**Kick-off: classroom humanoid robot**

Schools and robotics clubs ask us for a small walking robot that can be on a desk and moving within minutes. We will build a 17-servo bipedal humanoid, sold assembled with a 2.4 GHz handheld remote and a receiver. Plan for 300 sets a year.

What it must do:
- Walk, wave both arms, stand on either foot while the other kicks, and squat on both feet until the thighs are level.
- Hold a 50 g prop hung from a hand, arm straight out.
- Learn poses by having its limbs moved by hand, and take motions from a PC over USB.
- Stop completely from one switch on its body.

Limits:
- It is stored standing in a bay 420 mm high, 250 mm wide and 160 mm deep.
- Robot at most 2 kg; whole set at most 2.5 kg.
- 7.2 V nominal supply, 33 W mean draw, 30 minutes a charge. Schools' storage rules exclude lithium cells.
- It recharges overnight from the 12 V, 1 A adapters that schools already have, with 5.5 x 2.1 mm plugs.
- Dry rooms, 10 to 35 °C. It will topple on the desk now and then. A teacher must be able to replace any servo or bent piece with a screwdriver and a small spanner.
- The remote's cells are changed without tools.

Money: works cost of 420 euros a set, and no more than 6,000 euros for tooling in all.

We are a small robotics firm with assembly benches, a soldering station, a pillar drill and two printers. Moulders, foundries, machine shops, sheet metal shops, circuit board houses, plastics cutters and the hobby trade all supply firms like ours.

The designer's answer:

**What the moves ask of a joint**

I size at the 2 kg limit, taking each leg as a fifth of the mass.

| Axis | Worst case | Needs |
|---|---|---|
| Hip roll | on one foot, legs leaning 9°: 1.2 kg at 32 mm, free leg 0.4 kg at 64 + 144 x sin 9° = 87 mm | 0.72 N m |
| Knee | level thigh: 1 kg at 59 mm | 0.58 N m |
| Hip pitch | straight kick: 0.4 kg at 100 mm | 0.39 N m |
| Ankle pitch | squat: 1 kg at 29 mm | 0.28 N m |
| Ankle roll | weight at the sole's inner edge: 2 kg at 28 mm | 0.55 N m |
| Shoulder | arm 0.165 kg at 70 mm, prop at 140 mm | 0.18 N m |

The elbow and neck need less. A 1.47 N m servo, run steadily at half its stall torque, gives 0.74 N m, or about 0.67 N m on a sagging pack. That covers every axis but the hip roll, which at the model's 1.7 kg needs 0.61. Half the stall is my assumption: if a hot servo can't hold that, the hips need a stronger one. Until then one servo type serves all 17.

**Sharing out seventeen axes**

Each leg gets two hip axes, a knee and two ankle axes; each arm gets three; the neck gets one. The robot has no hip turn, so it steers by sliding its feet.

| Choice | Alternative | Why it loses |
|---|---|---|
| Five-axis legs | Six-axis legs with hip turn | Leaves two axes an arm, so no elbow; another 44 mm crossing brings 376 mm to the bay's 420 mm |
| Serial bus servo, dual shaft | Pulse-driven servo | Reports no position, so poses cannot be taught by hand |
| Bent aluminium | Moulded brackets | 6,000 euros over 15 shapes is 400 euros a mould |
| Bent aluminium | Printed nylon | Equal stiffness needs 1.2 x ∛(70/1.7) = 4.1 mm walls; the hip forks' screw heads would pass 2.6 mm apart, not 8.4 |
| Battery in front, board behind | Both behind | The back would stand about 69 mm out, past the heels at 59 |

**One joint, fourteen times**

The servo case is 40 x 20 x 40 mm, with a driven disc on the output and an idler disc on a rear pivot. A U bracket spans both, 50.6 mm inside, so the output does not carry the link alone. Two brackets back to back make a crossing of 44 mm; a bracket and a servo holder make a 60 mm shin or upper arm. With the one-lip bracket below, these shapes make 18 of the 32 sheet pieces.

Neck and shoulder swing hang on the output alone. An arm held out sideways with the prop puts about 0.23 N m of bending on that output.

At shoulders and knees the bracket's web comes to stand over a plug. A lip there would leave 3.8 mm for a 3 mm lead to turn in. Those four brackets therefore have one lip, which leaves 7.3 mm.

**Knees that fold, feet that lie low**

Hip pitch and knee axes are 59 mm apart, but two upright cases facing each other need 60. I tilt them forward by 19° and 41°, which leaves 2.7 mm between the cases. At 120° of bend the knee's web then stands 101° round from the case's long end. One folded guard holds both servos.

In the level-thigh squat the shin leans 30°. The hip sits 29 mm behind the ankle pitch axis, and the heel reaches 60 mm behind it.

The ankle roll axis is 13 mm above the floor: an 11 mm cheek radius, 1.2 mm of sole and 0.8 mm of air. The servo's tabs fold up out of the sole. Separate angles would add pieces, and screw heads under the foot. Soles are 82 x 131 mm, set outward, 8 mm apart. Leaning the legs 9° moves the trunk 207 x sin 9° = 32 mm, over one ankle.

**A trunk built round its servos**

Front and rear plates stand 40 mm apart, exactly the height of the hip servos' cases, which act as spacers. The side plates carry the shoulder swing servos. Clinch nuts take the screws that close the box, because no spanner reaches inside. They hold the waist plate at front and rear; nylon ties there would have to be cut and renewed at each repair.

| Pieces | Material | Process and what it asks |
|---|---|---|
| Brackets, holders, guards, soles, hands | aluminium 5052-H32, 1.2 mm | laser-cut, brake-bent at 1.2 mm radius; lips before cheeks |
| Trunk plates, chest shield, back cover | same | same, but front and rear plates stay flat and the deck's low steps are joggled over a mandrel |
| Two remote plates, alike | acrylic, 3 mm | laser-cut |
| Main, remote, key, stick and receiver boards | FR4 | ordered from a board house |
| Battery pad, remote's box grips | foam | laser-cut, self-adhesive |

5052 bends rather than cracks in a fall, and a bent piece is cheap to replace. Servos, discs, battery, plugs, pillars, screws and radio modules are bought.

**Power and leads**

Six NiMH AA cells give 7.2 V and 2.3 Ah. At 33 W they deliver 4.6 A. The pack lies on foam behind the chest shield under two releasable straps.

A servo stalls at 1.5 A and a bus plug bears 3 A. So nine fused feeds leave the main board, each with two servos at most. Leads cross the joints as slack loops. Eight clips take the pull off plugs, and five trims cover sheet edges. Past 60° of hip roll, the bracket lifts one loop.

The adapter feeds a 0.54 A current source. In 5.5 hours that is 3.0 Ah, 1.3 times the pack's capacity. The main switch cuts all servos through two transistors. There are no brakes, so the robot can then collapse.

**A remote that opens by hand**

The cell box is 18 mm high between plates 20 mm apart. Two 3 mm foam strips squeeze to 2 mm and hold it; it slides out sideways on a slack lead. Four keys and a thumb stick sit on top.

**Building and repairing it**

1. Centre each servo, then fit the limb servos to their soles, holders, guards and hands, with their discs.
2. Build each leg up from the sole. A fork slides over its discs with 0.4 mm to spare, and the disc screws in their 2.2 mm holes locate it within 0.1 mm.
3. Fit hip servos, battery and straps to the front plate; close the trunk; add head, legs and arms.
4. Fit the main board, leads and back cover. Mate the battery plug last, push it under the deck and close the shield.
5. Store each joint's zero.

A limb servo comes out once its centre, disc and case screws are undone and its plugs pulled. A hip roll or shoulder swing servo means opening the trunk.

**Check against the brief**

| Target | Verdict |
|---|---|
| Walk, kick, squat, wave | To be tested. At 1.7 kg the knee needs 0.49 N m and the hip roll about 0.61, against 0.67 |
| 50 g on a hand | To be tested: torque is ample, bending on the swing output is unproven: the servo's maker must confirm 0.23 N m, or it needs a second bearing |
| Teaching by hand | To be tested for feel through the gears |
| USB; one stop switch | Switch: met, but the robot can drop when stopped; schools must still be asked if that will do. Loading motions over USB: to be tested |
| Bay 420 x 250 x 160 mm | Size met: 376 x about 215 x 131, standing straight. If gear friction can't hold it up unpowered, it needs a stand |
| 2 kg; 2.5 kg | Met: 1.70 and, by estimate, 2.12 kg |
| 7.2 V, 33 W, 30 minutes | Running time missed by the sum: 2.3 / 4.6 = 0.5 h, no margin, and at nine tenths of the voltage 33 W takes 5.1 A, so 2.3 / 5.1 = 0.45 h. Before release the pack must yield at least 5.1 x 0.5 = 2.6 Ah at that current, to be proven by a discharge test; bigger cells may cost a longer charge and a deeper chest |
| No lithium; overnight charge | No lithium: met. Charge: 5.5 h at most by the sum, once the charging socket is added |
| Dry rooms, toppling | No seals beyond the servo's case; falls to be tested. 10 to 35 °C suits NiMH cells; servo heat at 35 °C is to be measured |
| Repair with hand tools | Met, slowly in the trunk; spare side and waist plates come with their clinch nuts pressed in. The firmware must let a teacher set a new servo's number and zero |
| Remote's cells without tools | Met |
| 420 euros; 6,000 euros tooling | Not costed: quotes for 300 sets a year are needed before release. Served by one servo type, repeated brackets, cut-and-bent sheet and stock cells |

The model does not yet have the changes due before release: it still has the 2.3 Ah pack, and only openings for the USB and 5.5 x 2.1 mm charging sockets.

The weakest place is where a bracket's web bends into its driven cheek, past the ends of the lips. Taken as a free strip 17.2 mm wide, it twists at 720 x 1.2 / 9.9 = 87 MPa at the hip roll, on one foot at 2 kg. At full stall that becomes 178 MPa, above the sheet's shear yield of about 110. This ignores the support that the bend itself gives. Even so, the firmware must cap torque below 1.47 x 110 / 178 = 0.9 N m, or the brackets go to 1.6 mm sheet; a stall test then decides.

design.py (build123d, millimetres) builds the pieces and their assembly, and ends with product, the parts list, where each made piece names the folder of its shop programs. Its other words: bodies: what moves as one, the first standing still; joins: how the copies of a body hold; joints: a tree, each at 0 in the pose drawn; flexible: thin and springy; cables: drawn only; order: each copy with the way it comes from, and how far; show: about six seconds of the product at work; beside: lies by the product; yearly: how many are made in a year; spec: the ratings, loads, sizes and flows of such a product; drives: what moves each axis; tools: tool points with their payload; balances: it walks, flies, swims or balances. Part 1 of 3:

FILE: design.py
"""17-servo humanoid kit: the robot, its remote and its receiver."""

import math
from collections import defaultdict, namedtuple

from build123d import *


HEIGHT = 380

# Frame sheet, aluminium 5052-H32
T = 1.2
BEND_R = 1.2
SETBACK = T + BEND_R
M2, M2_PITCH, M2_CLEAR, M2_LENGTH = 2, 0.4, 2.2, 5
M2_WIDE = 2.4  # where a bend lies between two rows of screws
CLINCH_HOLE, CLINCH_SHANK, CLINCH_D, CLINCH_H = 4.2, 0.9, 6.3, 1.5  # self-clinching nut M2
M2_HEAD = (3.5, 1.3)  # JIS B 1111 pan head
M3, M3_PITCH, M3_CLEAR, M3_LENGTH = 3, 0.5, 3.2, 6
CENTRE_HOLE = 8
CORNER_R = 1

# Plugs: pitch, width beyond the outer pins, thickness, length, and how deep they sit in their sockets
Series = namedtuple("Series", "pitch margin thickness length depth")
BUS = Series(2.5, 5, 4, 8, 4.5)  # Molex 5264
PH = Series(2, 2.7, 3.3, 7, 5)  # JST PH
XT30 = Series(5, 4, 4.2, 13.5, 7)  # Amass XT30
SOCKET_WALL, SOCKET_FLOOR, PLUG_GRIP, RIB_W, RIB_H = 0.6, 1, 0.04, 1.6, 0.5

# Bus servo: z is the output's axis, zero midway between the discs; x runs toward the case's far end
CASE_NEAR, CASE_FAR, CASE_W = 10, 30, 20
CASE_TOP, CASE_BACK = 19, -21
CASE_H, CASE_MID = CASE_TOP - CASE_BACK, (CASE_TOP + CASE_BACK) / 2
CASE_SEAMS = (7, -10)
CASE_HOLE_DEPTH, CASE_SCREW_L = 5.5, 6
SEAT_PLAY = 0.3  # behind a servo that sits between two bent cheeks; the screws draw it shut
SEAT_BACK = CASE_BACK - SEAT_PLAY
SEAT_H, SEAT_MID = CASE_TOP - SEAT_BACK, (CASE_TOP + SEAT_BACK) / 2
TOP_HOLES = [(20.5, -7), (20.5, 7), (27.5, 0)]
BACK_HOLES = [(12.5, -7.5), (12.5, 7.5), (27.5, -7.5), (27.5, 7.5)]  # M2 on a 15 mm square
COLLAR_D, COLLAR_H = 13, 1
SHAFT_D, SHAFT_SEAT = 7.9, 21
SPLINE_D, SPLINE_ROOT, SPLINE_TEETH = 5.9, 5.4, 25  # the 25T servo spline
PIVOT_D = 6
STUB_END, STUB_THREAD = 25.1, 7
SOCKET_X, SOCKET_Z = 6, -13

# Discs, the servo maker's own
DISC_D, DISC_FACE, DISC_CIRCLE = 20, 25.3, 14
DRIVEN_T, HUB_D, SPLINE_PLAY = 3, 9, 0.04
IDLER_T, IDLER_BORE, IDLER_RECESS = 3.9, 6.2, 0.6  # runs on the servo's rear pivot, and floats 0.4 each way along it
DISC_LEAD_IN, BORE_LEAD_IN = 0.6, 0.3  # for the fork, and for the spline and the pivot
INDEX_D, INDEX_AT = 0.8, 8  # a dimple on the driven disc, to set it on the spline by
FLANGE_D = 7  # of the centre screws
DISC_HOLES = [(DISC_CIRCLE / 2, 0), (0, DISC_CIRCLE / 2), (-DISC_CIRCLE / 2, 0), (0, -DISC_CIRCLE / 2)]
GRID = DISC_CIRCLE / 2 * math.sin(math.radians(45))  # the same circle, turned by 45 degrees
WEB_HOLES = [(a * GRID, b * GRID) for a in (-1, 1) for b in (-1, 1)]
DISC_ROOM = 11  # radius kept free round an idler disc

# U bracket and servo holder, in the servo's coordinates
LINK_W = 22
U_BACK, U_LIP = 22, 4.7
HOLDER_BACK, HOLDER_LIP, HOLDER_EYE, HOLDER_NOSE, HOLDER_HEEL = 38, 7, 20.5, 11, 9.5
LIP_GAP = 0.5

# Legs
HIP_X, THIGH, ANKLE_Z = 32, 59, 13
SHIN = UPPER_ARM = U_BACK + HOLDER_BACK
CROSS = 2 * U_BACK
ANKLE_OFFSET = 2 * GRID  # the ankle's brackets are screwed together one row of holes apart
HIP_SERVO_TILT, KNEE_SERVO_TILT = 19, 41
GUARD_FROM, GUARD_TO, GUARD_FRONT, GUARD_REAR, GUARD_NOTCH = 18, 54.5, 12.6, 10.5, 13
KNEE_IN_GUARD = Rot(0, 0, HIP_SERVO_TILT) * Pos(THIGH, 0) * Rot(0, 0, 180 + KNEE_SERVO_TILT)
KNEE_TOP_HOLES = [(20.5, -7), (27.5, 0)]
KNEE_BACK_HOLES = HIP_BACK_HOLES = HAND_BACK_HOLES = BACK_HOLES[2:]

# Left sole: zero on the floor under the ankle roll axis
SOLE_IN, SOLE_OUT = -28, 54
TOE, TOE_CORNER, HEEL, HEEL_CORNER = -81, -71, 50, 42
SOLE_TIP = (-7, 33)
RIM_HIGH, RIM_LOW = 9, 5
RIM = [(TOE_CORNER, SETBACK), (-57, RIM_HIGH), (-29, RIM_HIGH), (-25, RIM_LOW), (5, RIM_LOW), (9, RIM_HIGH), (37, RIM_HIGH), (HEEL_CORNER, SETBACK)]
WINDOW = (-13.5, 34.5)
WINDOW_RELIEF = 4
FRONT_TAB_TOP, REAR_TAB_TOP, FRONT_TAB_NOTCH = 15.5, 23, 8.3
FOOT_TOP_HOLES = [(20.5, -7), (27.5, 0)]
FOOT_BACK_HOLES = [(12.5, 7.5), (27.5, 7.5)]

# Hand, in the elbow servo's coordinates about the middle of its case
HAND_FROM, HAND_OUTER, HAND_INNER = 12, 11.6, -10
PALM_FROM, CHEEK_TO, KNUCKLE = 27, 47.5, 65.5
THUMB_W, THUMB_ROOT, THUMB_TIP = 8, 42, 61.5
PALM_WINDOW = [(31, -9), (42.5, -9), (50.5, 0), (42.5, 9), (31, 9)]
PALM_HOLE, PALM_HOLE_D = 58.5, 8.5
FINGERS, FINGER_W, FINGER_L, FINGERTIP_L, FINGER_ANGLE = 4, 6.6, 16.5, 7, 43

# Trunk: zero midway between the hip roll axes
PLATE_Y = CASE_H / 2
PLATE_HALF, PLATE_TOP, PLATE_BOTTOM = 57, 90.5, -6.5
PLATE_FLANK = [(43, 9.5), (49, 33), (PLATE_HALF, 41.5)]
CROTCH_HALF, HIP_ROOM, HIP_SLOT_W, HIP_SLOT_TOP = 17.5, 12, 7, 24
SHOULDER_X, SHOULDER_Z = 86, 74
SWING_X = SHOULDER_X - U_BACK - DISC_FACE
SIDE_X = SWING_X + CASE_TOP
SIDE_BOTTOM, SIDE_TOP, SIDE_FLANGE_X, SIDE_HOLE = 41.5, 97, 47.5, 18
SIDE_SCREWS = [(52.5, 48), (52.5, 73)]
DECK_TOP, DECK_HALF, DECK_END, DECK_W = 105.5, 43, 57.5, 40
DECK_SCREWS = [(s * 52.5, y) for s in (-1, 1) for y in (-13, 13)]
DECK_SCREW_L = 8
DECK_WINDOW, DECK_WINDOW_X = (18, 12), 26
WAIST_BOTTOM, WAIST_TOP, WAIST_SCREW_X, WAIST_SCREW_Z = -8.5, 4, 10, -1
WAIST_HOLE = 16
GROMMET_BORE, GROMMET_D, GROMMET_FLANGE, GROMMET_GROOVE = 12, 21, 2, 1.5
TRIM_L, TRIM_WALL, TRIM_DEPTH = 34, 0.8, 2.4  # edge trim, where leads cross the top of a trunk plate or the foot of a side plate
REAR_TRIMS_X = (19, -19)
CLIP_BASE, CLIP_T, CLIP_ARM_W, CLIP_ROOM = 10, 1, 5, (6.4, 3.2)  # a cable clip for one or two leads
CLIP_ON_SERVO, CLIP_ON_HIP, CLIP_ON_PLATE = 23, -12, (14, 14)  # along a case's broad side; across the hip servo's top; on the rear plate
SHIELD_DEPTH = 20
SHIELD_HALF, SHIELD_SIDE, SHIELD_TOP, SHIELD_GAP = 47.5, 58, 91.5, 0.4
SHIELD_POINT, SHIELD_CORNER, SHIELD_SKIRT = 14, 31.5, 35.5
NECKLINE_HALF, NECKLINE_Z = 24.5, 83
SHIELD_SCREWS = [(-35.5, 83), (35.5, 83), (0, 21.5)]
HEARTBEAT = [(-29, 61.5), (-9.5, 61.5), (-5, 69.5), (5, 53.5), (9.5, 61.5), (33.5, 61.5)]
HEARTBEAT_W = T  # the slot is as wide as the sheet is thick
COVER_HALF, COVER_BOTTOM = 50, 33  # the back cover
ARCH_DEPTH, ARCH_R = 17, 5
SHELF, SHELF_DEPTH = (-22, 10), 14  # the cover's top flange, for the receiver, whose aerial reaches beyond it
TAPE, TAPE_X = (24, 11, 1), -2  # hook and loop tape, on the shelf and under the receiver

# Battery: six flat-top AA cells side by side behind the chest shield, with tabs, end insulators and sleeve
PACK_W, PACK_T, PACK_H, BATTERY_Z, BATTERY_LEAD_X = 88, 15, 52, 53, 22
T_PLUG_AT, T_PLUG_TILT = (BATTERY_LEAD_X, -2, 94), 50
PAD, PAD_T, PAD_SQUEEZED = (72, 44), 4, 3
VOLTS = 7.2
STRAP_W, STRAP_T, STRAP_X = 3.6, 1, 14.5
STRAP_SLOTS = (BATTERY_Z - PACK_H / 2 - STRAP_T / 2, BATTERY_Z + PACK_H / 2 + STRAP_T / 2)

# Main board, on the rear plate; zero in the middle of its lower edge, x toward the robot's right
BOARD_T, BOARD_CORNER = 1.6, 2
MAIN_W, MAIN_H, MAIN_Z, MAIN_LIFT = 94, 50, 35, 5
MAIN_HOLES = [(s * 44, y) for s in (-1, 1) for y in (16, 46)]
COVER_PILLAR, COVER_STUD, BOARD_STUD, PILLAR_THREAD = 20, 5, 3, 6  # the cover's pillars screw through the board into the board's own
COVER_DEPTH = MAIN_LIFT + BOARD_T + COVER_PILLAR
USB_X, SWITCH_X, CHARGE_X = -15.5, -1, 13
BATTERY_X, BUS_X = -32, {"left thigh": -18, "right arm": -5.5, "head": 7, "left arm": 19.5, "right thigh": 32}  # along the upper edge
LEG_X = {"knee": 29.5, "hip": 41}  # along the lower edge, on each side
POWER_PINS_Y, POWER_HOLE, PORT_Y = MAIN_H - 13.1, 1.9, 36.5
SLIDE, SLIDE_Y, SLIDE_KNOB, SLIDE_TRAVEL = (12.6, 6.6, 5.6), 3.5, (3, 8), 3  # the main switch: body; knob, square and long

LEAN = 9
THIGH_ANGLE = {1: 3, -1: -5}
RIGHT_SHIN_ANGLE = 12.5
SWING, LIFT, ELBOW = {1: 3, -1: -4}, {1: 2, -1: 3}, {1: 1, -1: -4}

# Remote: zero on the floor under its middle, the stick toward +x
REMOTE_AT, REMOTE_TURN = (-185, -128.5), 55
REMOTE_L, REMOTE_W, REMOTE_STRAIGHT, REMOTE_T, REMOTE_CORNER = 175, 90, 134, 3, 12
HEAD_H = 1.65  # the lower plate stands on the heads of its screws
PILLAR_AF, LONG_PILLAR, SHORT_PILLAR = 4.7, 20, 10
LONG_PILLARS = [(a * 60, b * 33) for a in (-1, 1) for b in (-1, 1)]
SPARE_PITCH, SPARE_D = 10, 3
BOX, BOX_AT = (95, 68, 18), (4.5, -4)
BOX_LID, BOX_EDGE = 1.5, 1
BOX_SWITCH_X, BOX_LEAD_X, BOX_TRAVEL = 25, 10, 80
GRIP, GRIP_T, GRIPS_X = (10, 40), 3, (-26.5, 42)  # foam strips under the upper plate, which press the box on the lower one
WIRE_HOLE, WIRE_HOLE_D = (-8, 36), 8
BUTTON_BOARD, BUTTON_HOLES = (28, 27), [(a * 10, b * 10) for a in (-1, 1) for b in (-1, 1)]
BUTTONS = [(-56.5, -22, 0, "Green cap"), (-26, -22, 180, "Green cap"), (-57.5, 9, 0, "Red cap"), (-27, 9, 180, "Red cap")]
SWITCH_AT, SWITCH_W, SWITCH_H, SWITCH_PINS = 3.5, 12, 3.5, (12.5, 5)
STEM_D, STEM_SQUARE, STEM_TOP, CAP_FROM, CAP_D, CAP_H = 6.8, 3.8, 7.3, 6, 11.5, 6.2
REMOTE_BOARD, REMOTE_BOARD_AT, REMOTE_HOLES = (42, 62), (17.5, -6), [(a * 15, b * 26) for a in (-1, 1) for b in (-1, 1)]
KEY_SOCKETS, CELL_SOCKET, STICK_SOCKET = [(-14.5, -17.6 + 9.1 * k) for k in range(4)], (-14.5, 17.9), (15.7, -16.5)
PIN, PIN_PITCH, MODULE_PINS, MODULE_ROWS, STRIP_H, HEADER_H = 0.64, 2.54, 15, 15.24, 8.5, 2.5  # the Nano pinout
MODULE, MODULE_X = (19.5, 43), 1.5
CAPACITOR_D, CAPACITOR_L, CAPACITOR_PITCH, LEAD_HOLE, CAPACITORS = 5, 11, 2, 0.8, [(-1.2, -10), (4.2, -10)]
RADIO, RADIO_Y, RADIO_SOCKET = (15, 29), 24.5, (10.2, 8.5, 5)
STICK_BOARD, STICK_BOARD_AT, STICK_HOLES = (28, 38), (61.5, -9), [(a * 10, b * 15) for a in (-1, 1) for b in (-1, 1)]
STICK_AT, STICK_W, STICK_H, STICK_PIVOT, POT = (1, -1.5), 16, 10.5, 7, (9.5, 3, 11)
DOME_R, DOME_FROM, NECK_D, THUMB_D, THUMB_Z = 14, 12, 9.5, 19.5, 26

# Receiver: zero on the floor under the middle of its board, the socket toward +x
RECEIVER_AT, RECEIVER_TURN = (-30.5, -100), -8
RECEIVER, RECEIVER_T = (38, 17), 1
RECEIVER_MOUTH = 18.2
SLEEVE_FROM, SLEEVE_TO, SLEEVE_H, SLEEVE_TOP_W, SLEEVE_T, SLEEVE_NOSE = -19, 13, 8, 14, 0.3, 3.5

BASE = (Align.CENTER, Align.CENTER, Align.MIN)


def frame(origin=(0, 0, 0), x=(1, 0, 0), z=(0, 0, 1)):
    return Plane(origin, x_dir=x, z_dir=z).location


def fold(flat, start, end, angle=90):
    """Bends the sheet that lies on a plane along its edge from start to end, with the metal on the left, up for a positive angle.
    Gives the flange's plane: zero in the middle of the edge where the bend ends, y out along the flange."""
    a, b = flat.from_local_coords(start), flat.from_local_coords(end)
    middle, along, up = (a + b) / 2, (a - b).normalized(), flat.z_dir
    pivot = Axis(middle + up * (SETBACK if angle > 0 else -BEND_R), along if angle > 0 else -along)
    edge = Face(Wire.make_polygon([a, b, b + up * T, a + up * T]))
    add(Solid.revolve(edge, abs(angle), pivot))
    centre = pivot.position + (middle - pivot.position).rotate(pivot.located(Pos(-pivot.position)), abs(angle))
    return Plane(centre, x_dir=along, z_dir=up.rotate(Axis((0, 0, 0), along), angle))


def outline(*points):
    """A face from its corners, whichever way round they run."""
    twice_area = sum(a[0] * b[1] - a[1] * b[0] for a, b in zip(points, points[1:] + points[:1]))
    return Face(Wire.make_polygon(points if twice_area > 0 else points[::-1]))


def span(x0, x1, y0, y1):
    return outline((x0, y0), (x1, y0), (x1, y1), (x0, y1))


def holes(places, d=M2_CLEAR):
    with Locations(*places):
        Circle(d / 2, mode=Mode.SUBTRACT)


def flange(plane, width, height):
    """A plain flange with its two free corners rounded."""
    with BuildSketch(plane) as tab:
        Rectangle(width, height, align=(Align.CENTER, Align.MIN))
        fillet(tab.vertices().group_by(Axis.Y)[-1], CORNER_R)
    extrude(tab.sketch, amount=T)


def moved(place, points):
    return [tuple((place * Pos(*p)).position)[:2] for p in points]


def spline_points(play=0):
    """The 25T spline: a flat crest and a sharp root for each tooth."""
    pitch = 360 / SPLINE_TEETH
    corners = [(SPLINE_ROOT, -pitch / 2), (SPLINE_D, -pitch / 8), (SPLINE_D, pitch / 8)]
    return [tuple(Vector((d + play) / 2, 0).rotate(Axis.Z, k * pitch + turn))[:2] for k in range(SPLINE_TEETH) for d, turn in corners]


# ---------------------------------------------------------------- plugs and sockets: zero in the middle of the socket's mouth, z out of it


def plug_section(series, ways, grip=0):
    """The rib on one side keys it."""
    with BuildSketch(mode=Mode.PRIVATE) as section:
        Rectangle((ways - 1) * series.pitch + series.margin, series.thickness + grip)
        with Locations((0, series.thickness / 2)):
            Rectangle(RIB_W, 2 * RIB_H)
    return section.sketch


def plug(series, ways):
    section = plug_section(series, ways, PLUG_GRIP)
    with BuildPart() as part:
        with BuildSketch(Plane.XY.offset(-series.depth)) as sketch:
            add(section)
            with GridLocations(series.pitch, 1, ways, 1):
                Rectangle(0.7 * series.pitch, 0.7 * series.pitch, mode=Mode.SUBTRACT)
        extrude(sketch.sketch, amount=series.length)
    return part.part


def socket(series, ways):
    section = plug_section(series, ways)
    with BuildPart() as part:
        Box((ways - 1) * series.pitch + series.margin + 2 * SOCKET_WALL, series.thickness + 2 * SOCKET_WALL, series.depth + SOCKET_FLOOR,
            align=(Align.CENTER, Align.CENTER, Align.MAX))
        with BuildSketch() as room:
            add(section)
            with Locations((0, series.thickness / 2)):
                Rectangle(RIB_W, 2 * SOCKET_WALL)
            with GridLocations(series.pitch, 1, ways, 1):
                Rectangle(series.pitch / 4, series.pitch / 4, mode=Mode.SUBTRACT)
        extrude(room.sketch, amount=-series.depth, mode=Mode.SUBTRACT)
    return part.part


def make_bus_plug():
    return plug(BUS, 3)


def make_bus_socket():
    return socket(BUS, 3)


def make_power_plug():
    return plug(XT30, 2)


def make_power_socket():
    return socket(XT30, 2)


def make_cell_plug():
    return plug(PH, 2)


def make_cell_socket():
    return socket(PH, 2)


def make_key_plug():
    return plug(PH, 3)


def make_key_socket():
    return socket(PH, 3)


def make_stick_plug():
    return plug(PH, 4)


def make_stick_socket():
    return socket(PH, 4)


# ---------------------------------------------------------------- servo and discs


def servo_socket(side):
    return frame((SOCKET_X, side * CASE_W / 2, SOCKET_Z), x=(side, 0, 0), z=(0, side, 0))


def make_servo_case():
    with BuildPart() as case:
        with BuildSketch(Plane.XY.offset(CASE_BACK)) as plan:
            add(span(-CASE_NEAR, CASE_FAR, -CASE_W / 2, CASE_W / 2))
            fillet(plan.vertices(), 1.6)
        extrude(amount=CASE_H)
        chamfer(case.edges().group_by(Axis.Z)[0] + case.edges().group_by(Axis.Z)[-1], 0.8)
        with BuildSketch(*[Plane.XY.offset(z) for z in CASE_SEAMS]):  # gear cap, middle body and lid meet here
            with Locations(((CASE_FAR - CASE_NEAR) / 2, 0)):
                Rectangle(CASE_NEAR + CASE_FAR + 2, CASE_W + 2)
                RectangleRounded(CASE_NEAR + CASE_FAR - 0.5, CASE_W - 0.5, 1.35, mode=Mode.SUBTRACT)
        extrude(amount=0.3, mode=Mode.SUBTRACT)
        with BuildSketch(Plane.XY.offset(CASE_TOP)):
            Circle(COLLAR_D / 2)
        extrude(amount=COLLAR_H)
        with BuildSketch(Plane.XY.offset(CASE_BACK)):
            Circle(PIVOT_D / 2)
        extrude(amount=-STUB_END - CASE_BACK)
        chamfer(case.edges().group_by(Axis.Z)[0], 0.3)
        with BuildSketch(Plane.XY.offset(CASE_TOP)):  # the case's own four screws, sunk
            with Locations(*[(x, y) for x in (3 - CASE_NEAR, CASE_FAR - 3) for y in (-7, 7)]):
                Circle(1.9)
                Circle(1.5, mode=Mode.SUBTRACT)
                Rectangle(1.8, 0.5)
                Rectangle(0.5, 1.8)
        extrude(amount=-0.8, mode=Mode.SUBTRACT)
        with Locations((0, 0, CASE_TOP + COLLAR_H)):
            Hole(SHAFT_D / 2 + 0.05, 5)
        with Locations(*[(x, y, CASE_TOP) for x, y in TOP_HOLES]):
            Hole(M2 / 2, CASE_HOLE_DEPTH)
        with Locations(*[(x, y, CASE_BACK) for x, y in BACK_HOLES]):
            Hole(M2 / 2, CASE_HOLE_DEPTH)
        with Locations((0, 0, -STUB_END)):
            Hole(M3 / 2, STUB_THREAD)
        with BuildSketch(*[Plane(servo_socket(s)) for s in (-1, 1)]):
            add(plug_section(BUS, 3))
        extrude(amount=-BUS.depth, mode=Mode.SUBTRACT)
    return case.part


def make_servo_output():
    with BuildPart() as output:
        with BuildSketch(Plane.XY.offset(SHAFT_SEAT)):
            Circle(SHAFT_D / 2)
        extrude(amount=CASE_TOP + COLLAR_H - 4.95 - SHAFT_SEAT)
        with BuildSketch(Plane.XY.offset(SHAFT_SEAT)):
            add(outline(*spline_points()))
        extrude(amount=STUB_END - SHAFT_SEAT)
        with BuildSketch(Plane.XZ):  # lead-in
            add(outline((SPLINE_D / 2 - BORE_LEAD_IN, STUB_END), (SPLINE_D / 2 + 1, STUB_END), (SPLINE_D / 2 + 1, STUB_END - BORE_LEAD_IN - 1)))
        revolve(mode=Mode.SUBTRACT)
        with Locations((0, 0, STUB_END)):
            Hole(M3 / 2, STUB_THREAD)
    return output.part


def make_driven_disc():
    with BuildPart() as disc:
        with BuildSketch(Plane.XY.offset(DISC_FACE)):
            Circle(DISC_D / 2)
        extrude(amount=-DRIVEN_T)
        chamfer(disc.edges().filter_by(GeomType.CIRCLE).sort_by(Axis.Z)[-1], DISC_LEAD_IN)
        with BuildSketch(Plane.XY.offset(SHAFT_SEAT)):
            Circle(HUB_D / 2)
        extrude(amount=DISC_FACE - DRIVEN_T - SHAFT_SEAT)
        with BuildSketch(Plane.XY.offset(DISC_FACE)):
            add(outline(*spline_points(SPLINE_PLAY)))
            with Locations(*DISC_HOLES):
                Circle(M2 / 2)
        extrude(amount=SHAFT_SEAT - DISC_FACE, mode=Mode.SUBTRACT)
        with Locations((0, 0, SHAFT_SEAT)):
            Cone(SPLINE_D / 2 + BORE_LEAD_IN, SPLINE_D / 2 - 1, BORE_LEAD_IN + 1, align=BASE, mode=Mode.SUBTRACT)
        with Locations(Rot(0, 0, 45) * Pos(INDEX_AT, 0, DISC_FACE)):
            Hole(INDEX_D / 2, 0.3)
    return disc.part


def make_idler_disc():
    with BuildPart() as disc:
        with BuildSketch(Plane.XY.offset(-DISC_FACE)):
            Circle(DISC_D / 2)
            holes([(0, 0)], IDLER_BORE)
        extrude(amount=IDLER_T)
        chamfer(disc.edges().filter_by(GeomType.CIRCLE).group_by(SortBy.RADIUS)[-1], DISC_LEAD_IN)
        chamfer(disc.edges().filter_by(GeomType.CIRCLE).group_by(SortBy.RADIUS)[0].sort_by(Axis.Z)[-1], BORE_LEAD_IN)
        with BuildSketch(Plane.XY.offset(-DISC_FACE)):  # room for the centre screw's flange
            Circle(CENTRE_HOLE / 2)
        extrude(amount=IDLER_RECESS, mode=Mode.SUBTRACT)
        with Locations(*DISC_HOLES):
            Hole(M2 / 2)
    return disc.part


# ---------------------------------------------------------------- brackets and limbs


def lipped_web(back, z0, z1, lip, rows, lips=(-1, 1)):
    """The web of a U at x = back, between cheeks whose inner faces lie at z0 and z1, with the cheeks' bends and a lip on each of the given sides."""
    web = Plane((back, 0, (z0 + z1) / 2), x_dir=(0, 0, 1), z_dir=(-1, 0, 0))
    length, half = (z1 - z0) / 2 - BEND_R, LINK_W / 2 - SETBACK
    with BuildSketch(web) as sketch:
        Rectangle(2 * length, 2 * half)
        with Locations((-(z0 + z1) / 2, 0)):
            Circle(CENTRE_HOLE / 2, mode=Mode.SUBTRACT)
            with GridLocations(2 * GRID, 2 * GRID, rows, 2):
                Circle(M2_CLEAR / 2, mode=Mode.SUBTRACT)
    extrude(sketch.sketch, amount=T)
    for s in (-1, 1):
        fold(web, (s * length, -s * half), (s * length, s * half))
    for s in lips:
        flange(fold(web, (s * length, s * half), (-s * length, s * half)), z1 - z0 - 2 * LIP_GAP, lip - SETBACK)


def fork(lips):
    """With the idler disc pushed home on its pivot, it slides over both discs with 0.4 to spare."""
    with BuildPart() as bracket:
        lipped_web(U_BACK, -DISC_FACE, DISC_FACE, U_LIP, 4, lips)
        with BuildSketch(Plane.XY.offset(DISC_FACE), Plane.XY.offset(-DISC_FACE - T)):
            add(span(0, U_BACK - SETBACK, -LINK_W / 2, LINK_W / 2))
            Circle(LINK_W / 2)
            holes([(0, 0)], CENTRE_HOLE)
            holes(DISC_HOLES)
        extrude(amount=T)
    return bracket.part


def make_u_bracket():
    return fork((-1, 1))


def make_open_bracket():
    """For shoulders and knees, where the web comes to stand over a plug: with no lip on its -y side it leaves the lead 7.3 to turn in"""
    return fork((1,))


def make_servo_holder():
    with BuildPart() as holder:
        lipped_web(HOLDER_BACK, SEAT_BACK, CASE_TOP, HOLDER_LIP, 2)
        with BuildSketch(Plane.XY.offset(CASE_TOP)):
            add(span(HOLDER_NOSE + LINK_W / 2, HOLDER_BACK - SETBACK, -LINK_W / 2, LINK_W / 2))
            with Locations((HOLDER_NOSE + LINK_W / 2, 0)):
                Circle(LINK_W / 2)
            holes([(HOLDER_EYE, 0)], CENTRE_HOLE)
            holes(TOP_HOLES + [(HOLDER_EYE - DISC_CIRCLE / 2, 0)])
        extrude(amount=T)
        with BuildSketch(Plane.XY.offset(SEAT_BACK - T)) as cheek:
            add(span(HOLDER_HEEL, HOLDER_BACK - SETBACK, -LINK_W / 2, LINK_W / 2))
            fillet(cheek.vertices().group_by(Axis.X)[0], CORNER_R)
            holes([(0, 0)], 2 * DISC_ROOM)
            holes([(HOLDER_EYE, 0)], CENTRE_HOLE)
            holes(BACK_HOLES, M2_WIDE)
        extrude(amount=T)
    return holder.part


GUARD_TOP_HOLES = TOP_HOLES + moved(KNEE_IN_GUARD, KNEE_TOP_HOLES)
GUARD_BACK_HOLES = HIP_BACK_HOLES + moved(KNEE_IN_GUARD, KNEE_BACK_HOLES)


def make_left_thigh_guard():
    """In the hip pitch servo's coordinates."""
    face = Plane((0, -GUARD_FRONT, SEAT_MID), x_dir=(1, 0, 0), z_dir=(0, 1, 0))
    half = SEAT_H / 2 - BEND_R
    with BuildPart() as guard:
        with BuildSketch(face):
            add(span(GUARD_FROM, GUARD_TO, -half, half))
        extrude(amount=T)
        fold(face, (GUARD_FROM, -half), (GUARD_TO, -half))
        fold(face, (GUARD_TO, half), (GUARD_FROM, half))
        for z, screws, d in ((CASE_TOP, GUARD_TOP_HOLES, M2_CLEAR), (SEAT_BACK - T, GUARD_BACK_HOLES, M2_WIDE)):
            with BuildSketch(Plane.XY.offset(z)) as cheek:
                add(span(GUARD_FROM, GUARD_TO, SETBACK - GUARD_FRONT, GUARD_REAR))
                holes(moved(KNEE_IN_GUARD, [(0, 0)]), 2 * GUARD_NOTCH)
                fillet(cheek.vertices().filter_by(lambda v: v.Y > 0), CORNER_R)
                holes(screws, d)
            extrude(amount=T)
    return guard.part


def make_right_thigh_guard():
    left = make_left_thigh_guard()
    with BuildPart() as guard:
        add(left)
        mirror(about=Plane.XZ, mode=Mode.REPLACE)
    return guard.part


def make_hand():
    palm = Plane((0, HAND_OUTER, 0), x_dir=(1, 0, 0), z_dir=(0, -1, 0))
    half, full = SEAT_H / 2 - BEND_R, SEAT_H / 2 + T
    root = HAND_OUTER - SETBACK
    finger_pitch = (2 * full - FINGER_W) / (FINGERS - 1)
    with BuildPart() as hand:
        with BuildSketch(palm):
            add(span(PALM_FROM, KNUCKLE, -half, half))
            add(span(CHEEK_TO + T, KNUCKLE, -full, full))
            add(outline(*PALM_WINDOW), mode=Mode.SUBTRACT)
            holes([(PALM_HOLE, 0)], PALM_HOLE_D)
        extrude(amount=T)
        fold(palm, (PALM_FROM, -half), (CHEEK_TO, -half))
        fold(palm, (CHEEK_TO, half), (PALM_FROM, half))
        with BuildSketch(Plane.XY.offset(SEAT_H / 2), Plane.XY.offset(-full)) as cheek:
            add(outline((HAND_FROM, HAND_INNER), (THUMB_TIP - THUMB_W / 2, HAND_INNER), (THUMB_TIP - THUMB_W / 2, HAND_INNER + THUMB_W),
                        (THUMB_ROOT, HAND_INNER + THUMB_W), (CHEEK_TO, root - 2), (CHEEK_TO, root), (PALM_FROM - T, root),
                        (PALM_FROM - T, LINK_W / 2), (HAND_FROM, LINK_W / 2)))
            fillet(cheek.vertices().group_by(Axis.X)[0], CORNER_R)
            with Locations((THUMB_TIP - THUMB_W / 2, HAND_INNER + THUMB_W / 2)):
                Circle(THUMB_W / 2)
            holes(TOP_HOLES + HAND_BACK_HOLES, M2_WIDE)
        extrude(amount=T)
        for k in range(FINGERS):
            edge = -full + k * finger_pitch
            finger = fold(palm, (KNUCKLE, edge), (KNUCKLE, edge + FINGER_W), FINGER_ANGLE)
            with BuildSketch(finger):
                Rectangle(FINGER_W, FINGER_L, align=(Align.CENTER, Align.MIN))
            extrude(amount=T)
            flange(fold(finger, (FINGER_W / 2, FINGER_L), (-FINGER_W / 2, FINGER_L), 90 - FINGER_ANGLE), FINGER_W, FINGERTIP_L)
    return hand.part


def make_left_sole():
    inner, outer = SOLE_IN + SETBACK, SOLE_OUT - SETBACK
    front, rear = -CASE_TOP - SETBACK, -SEAT_BACK + SETBACK
    with BuildPart() as sole:
        with BuildSketch():
            add(outline((inner, TOE_CORNER), (SOLE_TIP[0], TOE), (SOLE_TIP[1], TOE), (outer, TOE_CORNER),
                        (outer, HEEL_CORNER), (SOLE_TIP[1], HEEL), (SOLE_TIP[0], HEEL), (inner, HEEL_CORNER)))
            add(span(*WINDOW, front, rear), mode=Mode.SUBTRACT)  # the servo's two tabs come out of this window
            add(span(WINDOW[0], -CASE_NEAR, front - WINDOW_RELIEF, front), mode=Mode.SUBTRACT)
            add(span(CASE_FAR, WINDOW[1], front - WINDOW_RELIEF, rear + WINDOW_RELIEF), mode=Mode.SUBTRACT)
            add(span(HOLDER_HEEL - WINDOW_RELIEF, HOLDER_HEEL, rear, rear + WINDOW_RELIEF), mode=Mode.SUBTRACT)
        extrude(amount=T)
        fold(Plane.XY, (outer, TOE_CORNER), (outer, HEEL_CORNER))
        fold(Plane.XY, (inner, HEEL_CORNER), (inner, TOE_CORNER))
        with BuildSketch(Plane.YZ.offset(SOLE_IN), Plane.YZ.offset(SOLE_OUT - T)) as rim:
            add(outline(*RIM))
            fillet(rim.vertices().filter_by(lambda v: v.Y > SETBACK + 1), CORNER_R)
        extrude(amount=T)
        fold(Plane.XY, (CASE_FAR, front), (-CASE_NEAR, front))
        with BuildSketch(Plane.XZ.offset(CASE_TOP)) as tab:
            add(span(-CASE_NEAR, CASE_FAR, SETBACK, FRONT_TAB_TOP))
            add(span(-CASE_NEAR, 0, ANKLE_Z - FRONT_TAB_NOTCH, FRONT_TAB_TOP), mode=Mode.SUBTRACT)
            holes([(0, ANKLE_Z)], 2 * FRONT_TAB_NOTCH)
            fillet(tab.vertices().group_by(Axis.Y)[-1], CORNER_R)
            holes(moved(Pos(0, ANKLE_Z), FOOT_TOP_HOLES))
        extrude(amount=T)
        fold(Plane.XY, (HOLDER_HEEL, rear), (CASE_FAR, rear))
        with BuildSketch(Plane.XZ.offset(SEAT_BACK - T)) as tab:
            add(span(HOLDER_HEEL, CASE_FAR, SETBACK, REAR_TAB_TOP))
            fillet(tab.vertices().group_by(Axis.Y)[-1], CORNER_R)
            holes([(0, ANKLE_Z)], 2 * DISC_ROOM)
            holes(moved(Pos(0, ANKLE_Z), FOOT_BACK_HOLES), M2_WIDE)
        extrude(amount=T)
    return sole.part


def make_right_sole():
    left = make_left_sole()
    with BuildPart() as sole:
        add(left)
        mirror(about=Plane.YZ, mode=Mode.REPLACE)
    return sole.part


# ---------------------------------------------------------------- trunk, in the trunk's coordinates


def both_sides(points):
    return [(s * x, z) for s in (-1, 1) for x, z in points]


def at_hips(servo_holes):
    return both_sides([(HIP_X + y, x) for x, y in servo_holes])


MAIN_SCREWS = [(x, MAIN_Z + y) for x, y in MAIN_HOLES]
WAIST_SCREWS = both_sides([(WAIST_SCREW_X, WAIST_SCREW_Z)])


def trunk_plate():
    """What front and rear plate share: the outline, the room for the hip discs and the holes for the side plates."""
    half = [(CROTCH_HALF, PLATE_BOTTOM), (CROTCH_HALF + 1, 5), (HIP_X - HIP_ROOM / 2, PLATE_FLANK[0][1]), *PLATE_FLANK, (PLATE_HALF, PLATE_TOP)]
    with BuildSketch(mode=Mode.PRIVATE) as plate:
        add(outline(*half, *[(-x, z) for x, z in half[::-1]]))
        holes(both_sides([(HIP_X, 0)]), 2 * HIP_ROOM)
        fillet(plate.vertices().filter_by(lambda v: v.Y < 0 or abs(v.X) > HIP_X + HIP_ROOM - 2), CORNER_R)
        holes(both_sides(SIDE_SCREWS) + at_hips(BACK_HOLES), M2_WIDE)
    return plate.sketch


def make_front_plate():
    blank = trunk_plate()
    with BuildPart() as plate:
        with BuildSketch(Plane.XZ.offset(PLATE_Y)):
            add(blank)
            for s in (-1, 1):
                add(span(s * HIP_X - HIP_SLOT_W / 2, s * HIP_X + HIP_SLOT_W / 2, 0, HIP_SLOT_TOP), mode=Mode.SUBTRACT)
            holes(at_hips(TOP_HOLES) + SHIELD_SCREWS)
            holes(WAIST_SCREWS, M2_WIDE)
            with Locations(*both_sides([(STRAP_X, z) for z in STRAP_SLOTS])):  # for the battery's straps
                SlotOverall(STRAP_W + 2, STRAP_T + 0.6, mode=Mode.SUBTRACT)
        extrude(amount=T)
    return plate.part


def make_rear_plate():
    blank = trunk_plate()
    with BuildPart() as plate:
        with BuildSketch(Plane.XZ.offset(-PLATE_Y - T)):
            add(blank)
            holes(MAIN_SCREWS)
            holes(WAIST_SCREWS, M2_WIDE)
        extrude(amount=T)
    return plate.part


def make_side_plate():
    wall = Plane((SIDE_X + T, 0, 0), x_dir=(0, -1, 0), z_dir=(-1, 0, 0))
    half, top, reach = PLATE_Y - SETBACK, SIDE_TOP - SETBACK, SIDE_X - BEND_R - SIDE_FLANGE_X
    with BuildPart() as plate:
        with BuildSketch(wall):
            add(span(-half, half, SIDE_BOTTOM, top))
            holes([(0, SHOULDER_Z)], SIDE_HOLE)
            holes([(y, SHOULDER_Z - x) for x, y in TOP_HOLES])
        extrude(amount=T)
        flange(fold(wall, (half, top), (-half, top)), 2 * half, reach)
        flange(fold(wall, (half, SIDE_BOTTOM), (half, PLATE_TOP)), PLATE_TOP - SIDE_BOTTOM, reach)
        flange(fold(wall, (-half, PLATE_TOP), (-half, SIDE_BOTTOM)), PLATE_TOP - SIDE_BOTTOM, reach)
        with Locations(*[(x, y, SIDE_TOP) for x, y in DECK_SCREWS if x > 0]):
            Hole(M2_WIDE / 2, 2 * T)
        with Locations(Plane.XZ), Locations(*SIDE_SCREWS):
            Hole(CLINCH_HOLE / 2)
    return plate.part


def make_deck():
    top = Plane.XY.offset(DECK_TOP - T)
    half, side = DECK_HALF - SETBACK, DECK_W / 2
    step = DECK_TOP - SIDE_TOP - 2 * SETBACK
    with BuildPart() as deck:
        with BuildSketch(top):
            Rectangle(2 * half, DECK_W)
            holes([(0, 0)], CENTRE_HOLE)
            holes(DISC_HOLES)
            with Locations(*both_sides([(DECK_WINDOW_X, 0)])):
                RectangleRounded(*DECK_WINDOW, 2, mode=Mode.SUBTRACT)
        extrude(amount=T)
        for s in (-1, 1):
            leg = fold(top, (s * half, -s * side), (s * half, s * side), -90)
            with BuildSketch(leg):
                Rectangle(DECK_W, step, align=(Align.CENTER, Align.MIN))
            extrude(amount=T)
            flange(fold(leg, (side, step), (-side, step)), DECK_W, DECK_END - DECK_HALF - BEND_R)
        with Locations(*DECK_SCREWS):
            Hole(M2_WIDE / 2)
    return deck.part


def make_waist_plate():
    web = Plane.XY.offset(WAIST_BOTTOM)
    half = PLATE_Y - SETBACK
    with BuildPart() as plate:
        with BuildSketch(web):
            Rectangle(2 * CROTCH_HALF, 2 * half)
            holes([(0, 0)], WAIST_HOLE)
        extrude(amount=T)
        for s in (-1, 1):
            flange(fold(web, (s * CROTCH_HALF, s * half), (-s * CROTCH_HALF, s * half)), 2 * CROTCH_HALF, WAIST_TOP - WAIST_BOTTOM - SETBACK)
        with Locations(Plane.XZ), Locations(*WAIST_SCREWS):
            Hole(CLINCH_HOLE / 2)
    return plate.part


def facets(face, half, depth, bottom):
    """A cover's two sides: a facet at 45 degrees, then a flange square to the trunk plate. bottom: the lower edge at the face and at the flange."""
    eighth = SETBACK * math.tan(math.radians(22.5))
    slant = (SHIELD_SIDE - half) * math.sqrt(2) - 2 * eighth
    reach = depth + T - (SHIELD_SIDE - half) - eighth - SHIELD_GAP
    middle = (SHIELD_TOP + bottom[0]) / 2
    for s in (-1, 1):
        facet = fold(face, *[(s * (half - eighth), z) for z in (bottom[0], SHIELD_TOP)[::s]], 45)
        far = [(s * (middle - z), slant) for z in (bottom[1], SHIELD_TOP)]
        with BuildSketch(facet) as sketch:
            add(outline((s * (middle - SHIELD_TOP), 0), (s * (middle - bottom[0]), 0), *far))
        extrude(sketch.sketch, amount=T)
        flange(fold(facet, *far[::s], 45), SHIELD_TOP - bottom[1], reach)
    return half - eighth


def make_chest_shield():
    face = Plane((0, -PLATE_Y - SHIELD_DEPTH - 2 * T, 0), x_dir=(-1, 0, 0), z_dir=(0, 1, 0))
    with BuildPart() as shield:
        half = facets(face, SHIELD_HALF, SHIELD_DEPTH, (SHIELD_CORNER, SHIELD_SKIRT))
        with BuildSketch(Plane.XZ.offset(PLATE_Y + SHIELD_DEPTH + T)) as front:
            add(outline((0, SHIELD_POINT), (half, SHIELD_CORNER), (half, SHIELD_TOP), (NECKLINE_HALF, SHIELD_TOP), (0, NECKLINE_Z),
                        (-NECKLINE_HALF, SHIELD_TOP), (-half, SHIELD_TOP), (-half, SHIELD_CORNER)))
            fillet(front.vertices().sort_by(Axis.Y)[0], 2)
            holes(SHIELD_SCREWS)
            for a, b in zip(HEARTBEAT, HEARTBEAT[1:]):
                SlotCenterPoint((Vector(a) + Vector(b)) / 2, b, HEARTBEAT_W, mode=Mode.SUBTRACT)
        extrude(amount=T)
    return shield.part


# The ports in the back cover's lower face: x, height of the middle above the board, width, height
PORTS = [(USB_X, 2, 12, 10), (SWITCH_X, SLIDE[2] / 2, SLIDE_KNOB[0] + SLIDE_TRAVEL + 2, SLIDE_KNOB[0] + 2), (CHARGE_X, 6, 12, 13)]
ARCH_X, ARCH_W = (LEG_X["hip"] + LEG_X["knee"]) / 2, LEG_X["hip"] - LEG_X["knee"] + 14
COVER_BACK = PLATE_Y + COVER_DEPTH + 2 * T


def make_back_cover():
    face = Plane.XZ.offset(-COVER_BACK)
    edge, foot, deep = COVER_BOTTOM + SETBACK, PLATE_Y + T + SHIELD_GAP, COVER_BACK - SETBACK
    with BuildPart() as cover:
        half = facets(face, COVER_HALF, COVER_DEPTH, (SHIELD_SKIRT, SHIELD_SKIRT))
        with BuildSketch(face):
            add(span(-half, half, edge, SHIELD_TOP))
            add(span(*SHELF, SHIELD_TOP - SETBACK, SHIELD_TOP), mode=Mode.SUBTRACT)
            with Locations((SHELF[0] - T / 2, SHIELD_TOP), (SHELF[1] + T / 2, SHIELD_TOP)):  # reliefs
                Rectangle(T, 2 * (SETBACK + T), mode=Mode.SUBTRACT)
            holes(MAIN_SCREWS)
        extrude(amount=T)
        flange(fold(face, (SHELF[1], SHIELD_TOP - SETBACK), (SHELF[0], SHIELD_TOP - SETBACK)), SHELF[1] - SHELF[0], SHELF_DEPTH - SETBACK)
        fold(face, (-half + T, edge), (half - T, edge))
        with BuildSketch(Plane.XY.offset(COVER_BOTTOM)) as floor:
            side = [(SHIELD_SIDE, foot), (SHIELD_SIDE, COVER_BACK - SHIELD_SIDE + COVER_HALF), (COVER_HALF + SETBACK, deep)]
            add(outline(*side, *[(-x, y) for x, y in side[::-1]]))
            with Locations(*both_sides([(ARCH_X, foot)])):
                RectangleRounded(ARCH_W, 2 * ARCH_DEPTH, ARCH_R, mode=Mode.SUBTRACT)
            fillet(floor.vertices().group_by(Axis.Y)[0], CORNER_R)
            for x, above, width, height in PORTS:
                with Locations((-x, PLATE_Y + T + MAIN_LIFT + BOARD_T + above)):
                    RectangleRounded(width, height, CORNER_R, mode=Mode.SUBTRACT)
        extrude(amount=T)
    return cover.part


def make_battery():
    with BuildPart() as pack:
        with BuildSketch(Plane.XY.offset(-PACK_H / 2)):
            SlotOverall(PACK_W, PACK_T)
        extrude(amount=PACK_H)
        fillet(pack.edges().filter_by(Plane.XY), 1)
    return pack.part


def pad(width, height, thickness, corner):
    with BuildPart() as part:
        with BuildSketch() as plan:
            RectangleRounded(width, height, corner)
        extrude(plan.sketch, amount=thickness)
    return part.part


def make_battery_pad():
    return pad(*PAD, PAD_T, 3)


def make_tape():
    return pad(*TAPE, CORNER_R)


def make_cable_clip():
    """Zero under the middle of its base; the leads run along x."""
    half, top = CLIP_ROOM[0] / 2, CLIP_T + CLIP_ROOM[1]
    with BuildPart() as clip:
        Box(CLIP_BASE, CLIP_BASE, CLIP_T, align=BASE)
        with BuildSketch(Plane.YZ) as arm:
            add(span(-half - CLIP_T, half + CLIP_T, CLIP_T, top + CLIP_T))
            fillet(arm.vertices().group_by(Axis.Y)[-1], CLIP_T)
            add(span(-half, half, CLIP_T, top), mode=Mode.SUBTRACT)
            add(span(half, half + CLIP_T, CLIP_T, CLIP_T + CLIP_ROOM[1] / 2), mode=Mode.SUBTRACT)
        extrude(amount=CLIP_ARM_W / 2, both=True)
    return clip.part


def make_slide_body():
    """Zero on the board under its middle; the knob points to -y."""
    with BuildPart() as body:
        Box(*SLIDE, align=BASE)
        with Locations((0, -SLIDE[1] / 2, SLIDE[2] / 2)):
            Box(SLIDE_KNOB[0] + SLIDE_TRAVEL + 0.1, SLIDE[1], SLIDE_KNOB[0] + 0.1, mode=Mode.SUBTRACT)
    return body.part


def make_slide_knob():
    square, length = SLIDE_KNOB
    with BuildPart() as knob:
        with Locations((-SLIDE_TRAVEL / 2, -SLIDE[1] / 2 - length, SLIDE[2] / 2)):
            Box(square, length + SLIDE[1] / 2 - 0.05, square, align=(Align.CENTER, Align.MIN, Align.CENTER))
        chamfer(knob.edges().group_by(Axis.Y)[0], 0.4)
    return knob.part


def cable_tie(x0, x1, y0, y1, width, thickness, head_at):
    """A tie drawn tight round a rectangle, with its head."""
    with BuildPart() as tie:
        with BuildSketch() as loop:
            add(span(x0 - thickness, x1 + thickness, y0 - thickness, y1 + thickness))
            fillet(loop.vertices(), thickness)
            add(span(x0, x1, y0, y1), mode=Mode.SUBTRACT)
        extrude(amount=width / 2, both=True)
        with Locations(head_at):
            Box(4.4, 3.6, width + 2)
    return tie.part


def make_battery_strap():
    """x is the trunk's y, y its z."""
    face = -PLATE_Y - T - PAD_SQUEEZED - PACK_T
    return cable_tie(face, -PLATE_Y, BATTERY_Z - PACK_H / 2, BATTERY_Z + PACK_H / 2, STRAP_W, STRAP_T, (face + 6, BATTERY_Z + PACK_H / 2 + 2))


def make_grommet():
    """Zero on the sheet's upper face."""
    with BuildPart() as grommet:
        with Locations((0, 0, GROMMET_FLANGE / 2), (0, 0, -GROMMET_GROOVE - GROMMET_FLANGE / 2)):
            Cylinder(GROMMET_D / 2, GROMMET_FLANGE)
        fillet(grommet.edges().filter_by(GeomType.CIRCLE), 0.8)
        Cylinder(WAIST_HOLE / 2, GROMMET_GROOVE, align=(Align.CENTER, Align.CENTER, Align.MAX))
        Hole(GROMMET_BORE / 2)
    return grommet.part


def make_edge_trim():
    """Zero in the middle of the sheet's edge; x runs along it."""
    with BuildPart() as trim:
        with BuildSketch(Plane.YZ) as section:
            add(span(-T / 2 - TRIM_WALL, T / 2 + TRIM_WALL, -TRIM_DEPTH, TRIM_WALL))
            fillet(section.vertices().group_by(Axis.Y)[-1], TRIM_WALL)
            add(span((PLUG_GRIP - T) / 2, (T - PLUG_GRIP) / 2, -TRIM_DEPTH, 0), mode=Mode.SUBTRACT)
        extrude(amount=TRIM_L / 2, both=True)
    return trim.part


def make_t_plug():
    with BuildPart() as plug:
        with BuildSketch():
            RectangleRounded(13, 8, 1)
        extrude(amount=8, both=True)
        with GridLocations(1, 8, 1, 2), Locations(*[(0, 0, z) for z in (-6, -4, -2, 2, 4, 6)]):
            Box(13, 0.8, 0.8, mode=Mode.SUBTRACT)
    return plug.part


# ---------------------------------------------------------------- screws, nuts, pillars


def screw(d, length, head_d, head_h, flange_d=0):
    """A pan head screw with a cross recess, and a flange under the head if one is given."""
    with BuildPart() as part:
        Cylinder(head_d / 2, head_h, align=(Align.CENTER, Align.CENTER, Align.MIN))
        fillet(part.edges().sort_by(Axis.Z)[-1], 0.5 * head_h)
        if flange_d:
            Cylinder(flange_d / 2, 0.6, align=(Align.CENTER, Align.CENTER, Align.MIN))
        Cylinder(d / 2, length, align=(Align.CENTER, Align.CENTER, Align.MAX))
        with BuildSketch(Plane.XY.offset(head_h)) as recess:
            Rectangle(0.5 * head_d, 0.12 * head_d)
            Rectangle(0.12 * head_d, 0.5 * head_d)
        extrude(recess.sketch, amount=-0.6 * head_h, mode=Mode.SUBTRACT)
    return part.part


def make_screw_m2():
    return screw(M2, M2_LENGTH, *M2_HEAD)


def make_case_screw():
    return screw(M2, CASE_SCREW_L, *M2_HEAD)


def make_deck_screw():
    return screw(M2, DECK_SCREW_L, *M2_HEAD)


def make_centre_screw():
    return screw(M3, M3_LENGTH, 5, 2, FLANGE_D)


def pillar(d, across_flats, length, stud=0):
    """A hexagon tapped right through, or with a stud below it and tapped blind."""
    with BuildPart() as part:
        with BuildSketch() as hexagon:
            RegularPolygon(across_flats / 2, 6, major_radius=False)
        extrude(hexagon.sketch, amount=length)
        with Locations((0, 0, length)):
            Hole(d / 2, min(length - 0.8, PILLAR_THREAD) if stud else length)
        if stud:
            Cylinder(d / 2, stud, align=(Align.CENTER, Align.CENTER, Align.MAX))
    return part.part


def make_nut_m2():
    return pillar(M2, 4, 1.6)


def make_clinch_nut():
    with BuildPart() as nut:
        Cylinder(CLINCH_D / 2, CLINCH_H, align=(Align.CENTER, Align.CENTER, Align.MIN))
        Cylinder(CLINCH_HOLE / 2, CLINCH_SHANK, align=(Align.CENTER, Align.CENTER, Align.MAX))
        Hole(M2 / 2)
    return nut.part


def make_shield_pillar():
    return pillar(M2, 4, SHIELD_DEPTH)


def make_cover_pillar():
    return pillar(M2, 4, COVER_PILLAR, COVER_STUD)


def make_board_pillar():
    return pillar(M2, 4, MAIN_LIFT, BOARD_STUD)


def board(width, height, *drilled, thickness=BOARD_T, align=Align.CENTER):
    """The bare board. drilled: places and a diameter for each kind of hole."""
    with BuildPart() as part:
        with BuildSketch() as sketch:
            RectangleRounded(width, height, BOARD_CORNER, align=(Align.CENTER, align))
            for places, d in drilled:
                holes(places, d)
        extrude(sketch.sketch, amount=thickness)
    return part.part


def make_main_board():
    pins = [(BATTERY_X + s * XT30.pitch / 2, POWER_PINS_Y) for s in (-1, 1)]
    return board(MAIN_W, MAIN_H, (MAIN_HOLES, M2_CLEAR), (pins, POWER_HOLE), align=Align.MIN)


# ---------------------------------------------------------------- remote and receiver

BUTTON_PLACES = [Pos(x, y) * Rot(0, 0, turn) for x, y, turn, _ in BUTTONS]
SHORT_PILLARS = [spot for place in BUTTON_PLACES for spot in moved(place, BUTTON_HOLES)]
SHORT_PILLARS += moved(Pos(REMOTE_BOARD_AT), REMOTE_HOLES) + moved(Pos(STICK_BOARD_AT), STICK_HOLES)

def make_remote_plate():
    spare = [(s * SPARE_PITCH * column, SPARE_PITCH * row) for s in (-1, 1) for column, rows in ((8, 1), (7, 3), (6, 2)) for row in range(-rows, rows + 1)]
    with BuildPart() as plate:
        with BuildSketch() as plan:
            with BuildLine():
                for s in (-1, 1):
                    x, y = s * REMOTE_STRAIGHT / 2, s * REMOTE_W / 2
                    ThreePointArc((x, -y), (s * REMOTE_L / 2, 0), (x, y))
                    Line((x, y), (-x, y))
            make_face()
            fillet(plan.vertices(), REMOTE_CORNER)
            holes(LONG_PILLARS + SHORT_PILLARS, M3_CLEAR)
            holes([p for p in spare if all(math.dist(p, q) > 2 * M3_CLEAR for q in SHORT_PILLARS)], SPARE_D)
            holes([WIRE_HOLE], WIRE_HOLE_D)
        extrude(amount=REMOTE_T)
    return plate.part


def make_cell_box():
    length, width, height = BOX
    with BuildPart() as box:
        with BuildSketch(Plane.XZ):
            RectangleRounded(length, height, 2.5, align=(Align.CENTER, Align.MIN))
        extrude(amount=width / 2, both=True)
        chamfer(box.edges().filter_by(Plane.XZ), BOX_EDGE)
        with Locations((0, 0, height - BOX_LID)), GridLocations(1, width, 1, 2):  # the lid's seam
            Box(length, 0.6, 0.3, mode=Mode.SUBTRACT)
        with Locations((0, 0, height - BOX_LID)), GridLocations(44, width, 2, 2):  # the lid's catches
            Box(8, 1.6, 1.6, mode=Mode.SUBTRACT)
        with Locations((BOX_SWITCH_X, width / 2, height / 2)):  # the switch's knob in its slot
            Box(8, 1.6, 4, mode=Mode.SUBTRACT)
            with Locations((2, 0, 0)):
                Box(3, 5, 3)
    return box.part


def make_box_grip():
    return pad(*GRIP, GRIP_T, 2)


def make_long_pillar():
    return pillar(M3, PILLAR_AF, LONG_PILLAR)


def make_short_pillar():
    return pillar(M3, PILLAR_AF, SHORT_PILLAR)


def make_remote_screw():
    with BuildPart() as part:
        with BuildSketch(Plane.XZ):
            with BuildLine():
                Polyline((1.3, HEAD_H), (0, HEAD_H), (0, -M3_LENGTH), (M3 / 2, -M3_LENGTH), (M3 / 2, 0), (2.85, 0), (2.85, 0.3))
                RadiusArc((2.85, 0.3), (1.3, HEAD_H), -3)
            make_face()
        revolve()
        with BuildSketch(Plane.XY.offset(HEAD_H)):
            RegularPolygon(1, 6, major_radius=False)
        extrude(amount=-1.1, mode=Mode.SUBTRACT)
    return part.part


def make_button_board():
    return board(*BUTTON_BOARD, (BUTTON_HOLES, M3_CLEAR))


def make_remote_board():
    leads = [(x + s * CAPACITOR_PITCH / 2, y) for x, y in CAPACITORS for s in (-1, 1)]
    return board(*REMOTE_BOARD, (REMOTE_HOLES, M3_CLEAR), (leads, LEAD_HOLE))


def make_stick_board():
    return board(*STICK_BOARD, (STICK_HOLES, M3_CLEAR))


def make_receiver_board():
    return board(*RECEIVER, thickness=RECEIVER_T)


def make_switch_body():
    with BuildPart() as body:
        Box(SWITCH_W, SWITCH_W, SWITCH_H, align=BASE)
        with Locations((0, 0, SWITCH_H)):
            with GridLocations(9, 9, 2, 2):
                Cylinder(0.85, 0.5)
            Hole(STEM_D / 2 + 0.1, 1.3)
        with GridLocations(*SWITCH_PINS, 2, 2):
            Box(0.6, 1, 1.3, align=BASE)
    return body.part


def make_switch_stem():
    with BuildPart() as stem:
        with Locations((0, 0, SWITCH_H - 0.8)):
            Cylinder(STEM_D / 2, CAP_FROM - SWITCH_H + 0.8, align=BASE)
        with Locations((0, 0, CAP_FROM)):
            Box(STEM_SQUARE, STEM_SQUARE, STEM_TOP - CAP_FROM, align=BASE)
    return stem.part


def make_button_cap():
    with BuildPart() as cap:
        with Locations((0, 0, CAP_FROM)):
            Cylinder(CAP_D / 2, CAP_H, align=BASE)
            fillet(cap.edges().sort_by(Axis.Z)[-1], 0.8)
            Cylinder(CAP_D / 2 + 0.75, 1, align=BASE)
            Box(STEM_SQUARE - PLUG_GRIP, STEM_SQUARE - PLUG_GRIP, STEM_TOP - CAP_FROM, align=BASE, mode=Mode.SUBTRACT)
    return cap.part


def make_socket_strip():
    with BuildPart() as strip:
        Box(PIN_PITCH, MODULE_PINS * PIN_PITCH, STRIP_H, align=BASE)
        with Locations((0, 0, STRIP_H)), GridLocations(1, PIN_PITCH, 1, MODULE_PINS):
            Box(PIN, PIN - PLUG_GRIP, 12.4, mode=Mode.SUBTRACT)
    return strip.part


def make_controller_module():
    """Zero on top of the socket strips."""
    top = HEADER_H + BOARD_T
    with BuildPart() as module:
        with Locations((0, 0, HEADER_H)):
            Box(*MODULE, BOARD_T, align=BASE)
        with GridLocations(MODULE_ROWS, 1, 2, 1):
            Box(PIN_PITCH, MODULE_PINS * PIN_PITCH, HEADER_H, align=BASE)
        with Locations((0, 0, -6)), GridLocations(MODULE_ROWS, PIN_PITCH, 2, MODULE_PINS):
            Box(PIN, PIN, 6 + top + 1, align=BASE)
        with Locations((0, -11, top)):
            Box(7, 7, 1.1, rotation=(0, 0, 45), align=BASE)
        with Locations((-3, 0, top), (4, 3, top), (4.5, 6.5, top)):
            Box(3.2, 1.8, 1.6, align=BASE)
        with Locations((-2, 6, top)):
            Box(6, 3.5, 2, align=BASE)
        with BuildSketch(*[Plane.YZ.offset((k - 1.5) * PIN_PITCH - PIN / 2) for k in range(4)]):  # angled pins for the radio
            for row in (-1, 1):
                y, z = RADIO_Y - RADIO_SOCKET[1] - (2 + row / 2) * PIN_PITCH, top + (RADIO_SOCKET[2] + row * PIN_PITCH) / 2
                add(span(y, y + PIN, top, z + PIN / 2))
                add(span(y, RADIO_Y - 2.5, z - PIN / 2, z + PIN / 2))
        extrude(amount=PIN)
    return module.part


def make_radio_module():
    """Zero in the middle of its pins; z points out of its face."""
    width, height = RADIO
    with BuildPart() as radio:
        with Locations((0, height / 2 - RADIO_SOCKET[2] / 2, -1.2)):
            Box(width, height, 1.2, align=BASE)
        with BuildSketch():
            Rectangle(RADIO_SOCKET[0], RADIO_SOCKET[2])
            with GridLocations(PIN_PITCH, PIN_PITCH, 4, 2):
                Rectangle(PIN, PIN - PLUG_GRIP, mode=Mode.SUBTRACT)
        extrude(amount=RADIO_SOCKET[1])
        with Locations((-1.5, 8, 0)):
            Box(4, 4, 0.9, align=BASE)
        with BuildSketch():  # the crystal
            with Locations((5, 11)):
                SlotOverall(11, 4.2, rotation=90)
        extrude(amount=3.5)
    return radio.part


def make_capacitor():
    """Bent over to lie on the board; zero between its leads."""
    with BuildPart() as capacitor:
        with BuildSketch(Plane.XZ.offset(1.5)):
            with Locations((0, CAPACITOR_D / 2 + 1)):
                Circle(CAPACITOR_D / 2)
        extrude(amount=CAPACITOR_L)
        fillet(capacitor.edges().filter_by(GeomType.CIRCLE), 0.4)
        with BuildSketch(*[Plane.YZ.offset(s * CAPACITOR_PITCH / 2 - 0.25) for s in (-1, 1)]):
            add(span(-0.25, 0.25, -BOARD_T - 1, CAPACITOR_D / 2 + 1.25))
            add(span(-1.5, 0.25, CAPACITOR_D / 2 + 0.75, CAPACITOR_D / 2 + 1.25))
        extrude(amount=0.5)
    return capacitor.part
